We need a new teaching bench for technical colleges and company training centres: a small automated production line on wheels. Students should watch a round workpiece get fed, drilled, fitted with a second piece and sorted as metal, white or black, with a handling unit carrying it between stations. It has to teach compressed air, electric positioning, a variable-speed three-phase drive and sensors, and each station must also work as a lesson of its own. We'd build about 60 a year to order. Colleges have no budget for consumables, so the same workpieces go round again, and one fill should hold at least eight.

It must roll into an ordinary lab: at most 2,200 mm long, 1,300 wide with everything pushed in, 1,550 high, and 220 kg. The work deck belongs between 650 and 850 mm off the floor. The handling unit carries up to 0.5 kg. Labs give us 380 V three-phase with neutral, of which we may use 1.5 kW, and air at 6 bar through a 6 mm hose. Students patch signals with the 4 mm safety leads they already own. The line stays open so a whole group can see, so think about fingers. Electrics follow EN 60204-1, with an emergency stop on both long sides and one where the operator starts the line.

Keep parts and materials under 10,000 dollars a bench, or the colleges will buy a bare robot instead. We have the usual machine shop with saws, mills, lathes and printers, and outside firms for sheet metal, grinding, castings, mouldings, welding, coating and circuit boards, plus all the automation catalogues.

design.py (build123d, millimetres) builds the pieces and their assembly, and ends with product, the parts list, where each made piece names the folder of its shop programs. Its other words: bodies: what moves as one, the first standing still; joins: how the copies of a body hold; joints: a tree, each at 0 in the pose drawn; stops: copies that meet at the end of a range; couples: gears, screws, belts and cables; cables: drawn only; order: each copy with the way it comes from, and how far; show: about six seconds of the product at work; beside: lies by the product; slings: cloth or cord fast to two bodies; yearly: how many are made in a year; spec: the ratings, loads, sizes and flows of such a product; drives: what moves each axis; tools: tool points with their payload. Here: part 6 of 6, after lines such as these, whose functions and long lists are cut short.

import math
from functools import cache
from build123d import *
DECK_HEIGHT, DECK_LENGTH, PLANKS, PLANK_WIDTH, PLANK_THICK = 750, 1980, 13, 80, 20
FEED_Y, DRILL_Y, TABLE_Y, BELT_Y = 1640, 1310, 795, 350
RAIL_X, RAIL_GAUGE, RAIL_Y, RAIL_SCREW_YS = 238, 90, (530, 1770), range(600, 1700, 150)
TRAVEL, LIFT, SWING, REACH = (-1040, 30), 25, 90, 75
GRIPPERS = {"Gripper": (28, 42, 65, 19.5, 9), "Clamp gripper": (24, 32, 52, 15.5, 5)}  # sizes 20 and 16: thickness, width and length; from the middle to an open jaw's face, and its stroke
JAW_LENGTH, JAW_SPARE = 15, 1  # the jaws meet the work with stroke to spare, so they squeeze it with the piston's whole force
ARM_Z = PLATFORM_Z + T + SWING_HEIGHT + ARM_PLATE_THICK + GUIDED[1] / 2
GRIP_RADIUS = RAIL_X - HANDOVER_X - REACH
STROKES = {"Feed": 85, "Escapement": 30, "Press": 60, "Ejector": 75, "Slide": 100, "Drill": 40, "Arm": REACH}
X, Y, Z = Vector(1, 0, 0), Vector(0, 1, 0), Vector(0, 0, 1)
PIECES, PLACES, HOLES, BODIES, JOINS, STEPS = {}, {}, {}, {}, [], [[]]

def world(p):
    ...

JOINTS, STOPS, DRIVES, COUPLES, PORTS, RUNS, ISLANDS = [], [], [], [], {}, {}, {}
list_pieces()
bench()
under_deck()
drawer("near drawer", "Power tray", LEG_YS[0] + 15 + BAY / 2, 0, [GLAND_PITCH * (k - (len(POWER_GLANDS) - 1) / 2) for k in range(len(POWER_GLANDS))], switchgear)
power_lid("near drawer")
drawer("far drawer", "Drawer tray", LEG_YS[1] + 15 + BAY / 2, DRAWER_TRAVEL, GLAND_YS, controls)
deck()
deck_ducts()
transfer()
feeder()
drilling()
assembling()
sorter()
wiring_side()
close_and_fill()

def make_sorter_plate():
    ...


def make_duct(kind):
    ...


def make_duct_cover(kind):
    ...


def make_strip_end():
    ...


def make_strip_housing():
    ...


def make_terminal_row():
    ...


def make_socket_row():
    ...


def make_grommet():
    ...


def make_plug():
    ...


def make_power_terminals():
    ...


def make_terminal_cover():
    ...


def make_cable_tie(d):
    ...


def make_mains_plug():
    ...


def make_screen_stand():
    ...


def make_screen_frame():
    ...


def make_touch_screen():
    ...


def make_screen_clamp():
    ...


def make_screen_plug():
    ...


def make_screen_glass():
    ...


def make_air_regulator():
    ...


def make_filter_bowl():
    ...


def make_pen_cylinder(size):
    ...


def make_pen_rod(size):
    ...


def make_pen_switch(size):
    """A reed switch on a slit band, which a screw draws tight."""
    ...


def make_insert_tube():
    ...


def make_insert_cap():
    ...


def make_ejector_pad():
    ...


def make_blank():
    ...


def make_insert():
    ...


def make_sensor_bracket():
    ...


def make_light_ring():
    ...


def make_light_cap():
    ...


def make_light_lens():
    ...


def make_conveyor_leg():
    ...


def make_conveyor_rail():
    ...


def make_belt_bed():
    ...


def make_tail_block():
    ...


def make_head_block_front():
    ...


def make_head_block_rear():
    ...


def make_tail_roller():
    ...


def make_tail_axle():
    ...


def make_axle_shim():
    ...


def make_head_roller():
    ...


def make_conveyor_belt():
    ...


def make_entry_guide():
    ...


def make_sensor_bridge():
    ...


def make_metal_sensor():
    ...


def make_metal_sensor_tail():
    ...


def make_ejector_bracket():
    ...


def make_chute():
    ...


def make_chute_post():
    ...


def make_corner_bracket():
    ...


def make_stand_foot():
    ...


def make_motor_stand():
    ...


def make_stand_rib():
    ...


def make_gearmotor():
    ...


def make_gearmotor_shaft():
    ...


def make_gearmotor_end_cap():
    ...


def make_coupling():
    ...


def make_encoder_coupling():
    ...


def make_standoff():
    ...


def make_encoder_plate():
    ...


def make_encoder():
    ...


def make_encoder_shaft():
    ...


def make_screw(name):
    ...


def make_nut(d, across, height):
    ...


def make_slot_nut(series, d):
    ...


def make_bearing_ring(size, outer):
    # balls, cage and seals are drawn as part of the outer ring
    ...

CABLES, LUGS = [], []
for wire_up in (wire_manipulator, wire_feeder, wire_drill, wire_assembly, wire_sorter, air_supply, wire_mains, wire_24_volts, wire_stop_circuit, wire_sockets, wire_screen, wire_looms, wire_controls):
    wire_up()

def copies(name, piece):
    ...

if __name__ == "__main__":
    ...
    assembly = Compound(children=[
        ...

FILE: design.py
        *copies("Light ring", make_light_ring()),  # Light ring
        *copies("Green lens", make_light_lens()),  # Green lens
        *copies("Amber lens", make_light_lens()),  # Amber lens
        *copies("Red lens", make_light_lens()),  # Red lens
        *copies("Light cap", make_light_cap()),  # Light cap
        *copies("Sensor bracket", make_sensor_bracket()),  # Sensor bracket
        *copies("Insert tube", make_insert_tube()),  # Insert tube
        *copies("Insert cap", make_insert_cap()),  # Insert cap
        *copies("Sorter plate", make_sorter_plate()),  # Sorter plate
        *copies("Sorter duct", make_duct("Sorter duct")),  # Sorter duct
        *copies("Conveyor leg", make_conveyor_leg()),  # Conveyor leg
        *copies("Conveyor rail", make_conveyor_rail()),  # Conveyor rail

        *copies("Belt bed", make_belt_bed()),  # Belt bed
        *copies("Tail roller", make_tail_roller()),  # Tail roller
        *copies("Tail axle", make_tail_axle()),  # Tail axle
        *copies("Bearing 6000 outer ring", make_bearing_ring(6000, outer=True)),  # Bearing 6000 outer ring
        *copies("Bearing 6000 inner ring", make_bearing_ring(6000, outer=False)),  # Bearing 6000 inner ring
        *copies("Axle shim", make_axle_shim()),  # Axle shim
        *copies("Tail block", make_tail_block()),  # Tail block
        *copies("Head roller", make_head_roller()),  # Head roller
        *copies("Head block front", make_head_block_front()),  # Head block front
        *copies("Head block rear", make_head_block_rear()),  # Head block rear
        *copies("Conveyor belt", make_conveyor_belt()),  # Conveyor belt
        *copies("Entry guide", make_entry_guide()),  # Entry guide
        *copies("Sensor bridge", make_sensor_bridge()),  # Sensor bridge
        *copies("Metal sensor", make_metal_sensor()),  # Metal sensor
        *copies("Metal sensor tail", make_metal_sensor_tail()),  # Metal sensor tail
        *copies("Sensor nut", make_nut(12, 18, 6)),  # Sensor nut
        *copies("Ejector bracket", make_ejector_bracket()),  # Ejector bracket
        *copies("Ejector cylinder", make_pen_cylinder("Ejector")),  # Ejector cylinder
        *copies("Ejector rod", make_pen_rod("Ejector")),  # Ejector rod
        *copies("Ejector switch", make_pen_switch("Ejector")),  # Ejector switch
        *copies("Ejector pad", make_ejector_pad()),  # Ejector pad
        *copies("Chute post", make_chute_post()),  # Chute post
        *copies("Chute", make_chute()),  # Chute
        *copies("Corner bracket", make_corner_bracket()),  # Corner bracket
        *copies("Stand foot", make_stand_foot()),  # Stand foot
        *copies("Motor stand", make_motor_stand()),  # Motor stand
        *copies("Stand rib", make_stand_rib()),  # Stand rib
        *copies("Gearmotor", make_gearmotor()),  # Gearmotor
        *copies("Gearmotor shaft", make_gearmotor_shaft()),  # Gearmotor shaft
        *copies("Gearmotor end cap", make_gearmotor_end_cap()),  # Gearmotor end cap
        *copies("Coupling", make_coupling()),  # Coupling
        *copies("Standoff", make_standoff()),  # Standoff
        *copies("Encoder coupling", make_encoder_coupling()),  # Encoder coupling
        *copies("Encoder plate", make_encoder_plate()),  # Encoder plate
        *copies("Encoder", make_encoder()),  # Encoder
        *copies("Encoder shaft", make_encoder_shaft()),  # Encoder shaft
        *copies("Strip end", make_strip_end()),  # Strip end
        *copies("Strip housing", make_strip_housing()),  # Strip housing
        *copies("Terminal row", make_terminal_row()),  # Terminal row
        *copies("Socket row", make_socket_row()),  # Socket row
        *copies("Grommet", make_grommet()),  # Grommet
        *copies("Black plug", make_plug()),  # Black plug
        *copies("Red plug", make_plug()),  # Red plug
        *copies("Yellow plug", make_plug()),  # Yellow plug
        *copies("Green plug", make_plug()),  # Green plug
        *copies("Power terminals", make_power_terminals()),  # Power terminals
        *copies("Terminal cover", make_terminal_cover()),  # Terminal cover
        *copies("Screen stand", make_screen_stand()),  # Screen stand
        *copies("Screen frame", make_screen_frame()),  # Screen frame
        *copies("Touch screen", make_touch_screen()),  # Touch screen
        *copies("Screen glass", make_screen_glass()),  # Screen glass
        *copies("Screen plug", make_screen_plug()),  # Screen plug
        *copies("Screen clamp", make_screen_clamp()),  # Screen clamp
        *copies("Air regulator", make_air_regulator()),  # Air regulator
        *copies("Filter bowl", make_filter_bowl()),  # Filter bowl
        *copies("Mains plug", make_mains_plug()),  # Mains plug
        *copies("Long duct cover", make_duct_cover("Long duct")),  # Long duct cover
        *copies("Cross duct cover", make_duct_cover("Cross duct")),  # Cross duct cover
        *copies("Side duct cover", make_duct_cover("Side duct")),  # Side duct cover
        *copies("Station duct cover", make_duct_cover("Station duct")),  # Station duct cover
        *copies("Sorter duct cover", make_duct_cover("Sorter duct")),  # Sorter duct cover
        *copies("Metal blank", make_blank()),  # Metal blank
        *copies("White blank", make_blank()),  # White blank
        *copies("Black blank", make_blank()),  # Black blank
        *copies("White insert", make_insert()),  # White insert
        *copies("Black insert", make_insert()),  # Black insert
        *copies("Cable tie 6", make_cable_tie(6)),  # Cable tie 6
        *copies("Cable tie 9", make_cable_tie(9)),  # Cable tie 9
        *copies("Cable tie 12", make_cable_tie(12)),  # Cable tie 12
        *copies("Cable tie 14", make_cable_tie(14)),  # Cable tie 14
        *copies("Cable tie 16", make_cable_tie(16)),  # Cable tie 16
        *copies("Button screw M3x6", make_screw("Button screw M3x6")),  # Button screw M3x6
        *copies("Button screw M3x8", make_screw("Button screw M3x8")),  # Button screw M3x8
        *copies("Button screw M4x5", make_screw("Button screw M4x5")),  # Button screw M4x5
        *copies("Button screw M4x6", make_screw("Button screw M4x6")),  # Button screw M4x6
        *copies("Button screw M4x8", make_screw("Button screw M4x8")),  # Button screw M4x8
        *copies("Button screw M4x10", make_screw("Button screw M4x10")),  # Button screw M4x10
        *copies("Button screw M4x12", make_screw("Button screw M4x12")),  # Button screw M4x12
        *copies("Button screw M4x14", make_screw("Button screw M4x14")),  # Button screw M4x14
        *copies("Button screw M4x16", make_screw("Button screw M4x16")),  # Button screw M4x16
        *copies("Button screw M5x10", make_screw("Button screw M5x10")),  # Button screw M5x10
        *copies("Button screw M5x12", make_screw("Button screw M5x12")),  # Button screw M5x12
        *copies("Button screw M5x16", make_screw("Button screw M5x16")),  # Button screw M5x16
        *copies("Button screw M5x30", make_screw("Button screw M5x30")),  # Button screw M5x30
        *copies("Button screw M6x40", make_screw("Button screw M6x40")),  # Button screw M6x40
        *copies("Button screw M8x35", make_screw("Button screw M8x35")),  # Button screw M8x35
        *copies("Cap screw M3x8", make_screw("Cap screw M3x8")),  # Cap screw M3x8
        *copies("Cap screw M3x10", make_screw("Cap screw M3x10")),  # Cap screw M3x10
        *copies("Cap screw M3x14", make_screw("Cap screw M3x14")),  # Cap screw M3x14
        *copies("Cap screw M3x16", make_screw("Cap screw M3x16")),  # Cap screw M3x16
        *copies("Cap screw M4x8", make_screw("Cap screw M4x8")),  # Cap screw M4x8
        *copies("Cap screw M4x10", make_screw("Cap screw M4x10")),  # Cap screw M4x10
        *copies("Cap screw M4x12", make_screw("Cap screw M4x12")),  # Cap screw M4x12
        *copies("Cap screw M4x14", make_screw("Cap screw M4x14")),  # Cap screw M4x14
        *copies("Cap screw M4x16", make_screw("Cap screw M4x16")),  # Cap screw M4x16
        *copies("Cap screw M4x20", make_screw("Cap screw M4x20")),  # Cap screw M4x20
        *copies("Cap screw M4x25", make_screw("Cap screw M4x25")),  # Cap screw M4x25
        *copies("Cap screw M4x30", make_screw("Cap screw M4x30")),  # Cap screw M4x30
        *copies("Cap screw M4x50", make_screw("Cap screw M4x50")),  # Cap screw M4x50
        *copies("Cap screw M5x18", make_screw("Cap screw M5x18")),  # Cap screw M5x18
        *copies("Cap screw M5x35", make_screw("Cap screw M5x35")),  # Cap screw M5x35
        *copies("Cap screw M5x40", make_screw("Cap screw M5x40")),  # Cap screw M5x40
        *copies("Cap screw M5x60", make_screw("Cap screw M5x60")),  # Cap screw M5x60
        *copies("Cap screw M6x12", make_screw("Cap screw M6x12")),  # Cap screw M6x12
        *copies("Cap screw M6x16", make_screw("Cap screw M6x16")),  # Cap screw M6x16
        *copies("Cap screw M6x20", make_screw("Cap screw M6x20")),  # Cap screw M6x20
        *copies("Cap screw M6x35", make_screw("Cap screw M6x35")),  # Cap screw M6x35
        *copies("Cap screw M6x40", make_screw("Cap screw M6x40")),  # Cap screw M6x40
        *copies("Countersunk screw M3x10", make_screw("Countersunk screw M3x10")),  # Countersunk screw M3x10
        *copies("Countersunk screw M3x16", make_screw("Countersunk screw M3x16")),  # Countersunk screw M3x16
        *copies("Countersunk screw M4x8", make_screw("Countersunk screw M4x8")),  # Countersunk screw M4x8
        *copies("Countersunk screw M4x12", make_screw("Countersunk screw M4x12")),  # Countersunk screw M4x12
        *copies("Countersunk screw M4x16", make_screw("Countersunk screw M4x16")),  # Countersunk screw M4x16
        *copies("Countersunk screw M4x20", make_screw("Countersunk screw M4x20")),  # Countersunk screw M4x20
        *copies("Countersunk screw M5x12", make_screw("Countersunk screw M5x12")),  # Countersunk screw M5x12
        *copies("Countersunk screw M5x16", make_screw("Countersunk screw M5x16")),  # Countersunk screw M5x16
        *copies("Countersunk screw M5x20", make_screw("Countersunk screw M5x20")),  # Countersunk screw M5x20
        *copies("Countersunk screw M6x20", make_screw("Countersunk screw M6x20")),  # Countersunk screw M6x20
        *copies("Nut M3", make_nut(3, 5.5, 2.4)),  # Nut M3
        *copies("Nut M4", make_nut(4, 7, 3.2)),  # Nut M4
        *copies("Nut M5", make_nut(5, 8, 4.7)),  # Nut M5
        *copies("Set screw M3x3", make_screw("Set screw M3x3")),  # Set screw M3x3
        *copies("Set screw M3x8", make_screw("Set screw M3x8")),  # Set screw M3x8
        *copies("Set screw M4x4", make_screw("Set screw M4x4")),  # Set screw M4x4
        *copies("Set screw M4x6", make_screw("Set screw M4x6")),  # Set screw M4x6
        *copies("Set screw M4x8", make_screw("Set screw M4x8")),  # Set screw M4x8
        *copies("Slot nut 20 M4", make_slot_nut(20, 4)),  # Slot nut 20 M4
        *copies("Slot nut 30 M4", make_slot_nut(30, 4)),  # Slot nut 30 M4
        *copies("Slot nut 30 M6", make_slot_nut(30, 6)),  # Slot nut 30 M6
        *copies("Slot nut 40 M4", make_slot_nut(40, 4)),  # Slot nut 40 M4
        *copies("Slot nut 40 M5", make_slot_nut(40, 5)),  # Slot nut 40 M5
    ])

TO_TABLE, TO_BELT = TABLE_Y - FEED_Y, BELT_Y + GRIP_RADIUS + REACH - FEED_Y
JAW_SHUT, CLAMP_SHUT = (stroke - JAW_SPARE for *_, stroke in GRIPPERS.values())
GRIP, LET_GO = ({"grip 1": gap, "grip 2": gap} for gap in (JAW_SHUT, 0))
product = {
    "name": "Mechatronics training workstation",
    "yearly": 60,
    "pieces": PIECES,
    "bodies": {"frame": [], **BODIES},
    # Set screws, and the screws on all that moves, go in with medium threadlocker
    "joins": JOINS,
    "joints": JOINTS,
    "stops": STOPS,
    "couples": COUPLES,
    # An air drive's speed is the top speed that its throttles are set to. At it the swing meets its shock absorbers with 0.15 J, arm out and loaded
    "drives": DRIVES,
    "slings": [["Cable chain-1", "frame", "travel"]],
    "tools": [{"on": "Gripper-1", "at": world((RAIL_X - GRIP_RADIUS, FEED_Y, ARM_Z)), "payload_kg": 0.5}],
    # 380 V three-phase with neutral: plug, main switch on the right side, then in the power drawer the mains terminals and the four-pole 6 A breaker with leakage trip.
    #   The breaker feeds the control supply (L1 and N, 220 V) and, through the four-pole contactor, the motor supply (L2 and N, 220 V) and the inverter (L1, L2, L3).
    # Earth: from the mains terminals one wire each to a stud on the power tray, its lid, the frame and the deck, and to the earth terminals of both supplies and the inverter.
    #   The gear motor's case has it from the inverter's earth terminal, by the fourth core of its cable.
    # 24 V, 6.5 A from the control supply, 4.4 A drawn, in five fused branches. Three stay on:
    #   logic, 2 A: five PLCs, the screen, and by a jumper each the second output groups of the master PLC (travel pulses and direction) and the assembly PLC (stack light, so that it shows red during a stop);
    #   sensors, 1 A, proximity and reed switches, encoder, signal boards (0.5 A each, by their own fuse);
    #   relay, 1 A: safety relay, contactor coil and dump valve. Two pass the safety relay's contacts:
    #   valves, 2 A: the PLCs' first output groups, and so the 18 valve coils at 0.1 A, 14 at most at a time, the table's pulses and direction, and the drill relay's coil; drill, 0.8 A: the drill motor at 0.45 A, by its own cable and that relay.
    #   Logic, sensors, valves and 0 V go by the power terminals to the terminal row; the screen takes logic and 0 V at the power terminals.
    # 48 V, 7.3 A from the motor supply, by a red cable each: travel driver (5 A, set to 2 A) for its 2.8 A stepper, table driver (3 A) for its 1.7 A stepper.
    # Inverter, 1.3 A: the belt's 25 W gear motor, by a screened cable through the right duct. The sorter's PLC gives it run and speed by a cable of their own, and reads the encoder.
    # Each of the 88 terminals is wired to its socket; the first 54 are in use. Master PLC (control drawer): Start and Halt; by 26 patch leads from the outer row, its supplies and RS-485,
    #   travel pulses and direction, the safety relay's status, the arm's seven reed switches, home and limit switches and the eight transfer coils. Their commons lie on the inner row's two chains.
    # Station PLCs: their own valves, at the feeder and the drill by a signal board. One loom carries the 24 V branches, the status and RS-485
    #   from the terminal row to sorter, assembly, drill and feeder in turn. The screen is at the other end of that RS-485 line.
    # Three emergency stops (right side, left side, over the control drawer) lie in series in both channels of the safety relay. Each cuts every drive: contactor (steppers and belt), drill, valve coils,
    #   and the dump valve, which vents the air. The status contact ends the PLCs' programs.
    # Releasing a stop starts nothing: the relay waits for the Reset button, and the air comes back by the soft start. The arm's two-coil valves stay as they were, and the gate stays shut.
    #   After Start the arm lifts and draws in, the travel and the table seek home, and only there does the arm swing back.
    # Air, 4 to 6 bar: regulator, then the manifolds of transfer, sorter, assembly, feeder and drill, whose last port is plugged.
    # A cable of several cores, such as a sensor's or a coil's, is drawn as one but at the terminal row
    "cables": CABLES,
    "order": STEPS[0],
    "beside": ["Mains plug-1"],
    "show": [{"move": {"reach": REACH}, "seconds": 0.5}, {"move": GRIP, "seconds": 0.2}, {"move": {"lift": LIFT, "clamp 1": CLAMP_SHUT, "clamp 2": CLAMP_SHUT}, "seconds": 0.3},
             {"move": {"reach": 0, "work slide": -STROKES["Slide"]}, "seconds": 0.6},
             {"move": {"travel": TO_TABLE, "table": -120, "drill feed": STROKES["Drill"], "spindle": 3600}, "seconds": 2.4},
             {"move": {"swing": SWING, "press": STROKES["Press"], "drill feed": 0}, "seconds": 0.8},
             {"move": {"travel": TO_BELT, "reach": REACH, "press": 0}, "seconds": 0.6}, {"move": {"lift": 0}, "seconds": 0.3}, {"move": LET_GO, "seconds": 0.2},
             {"move": {"reach": 0, "head roller": -200, "ejector 2": STROKES["Ejector"]}, "seconds": 0.6}],
    "spec": {"grams": 184000,
             "size": [None, DECK_LENGTH, None], "volts": 380, "watts": 1500,
             "flows": [{"of": "air", "bar": 6, "in": world(PORTS["supply"][0] - Y * 2), "out": world(PORTS["supply"][1] + Y * 2), "bore": 5}]},
}
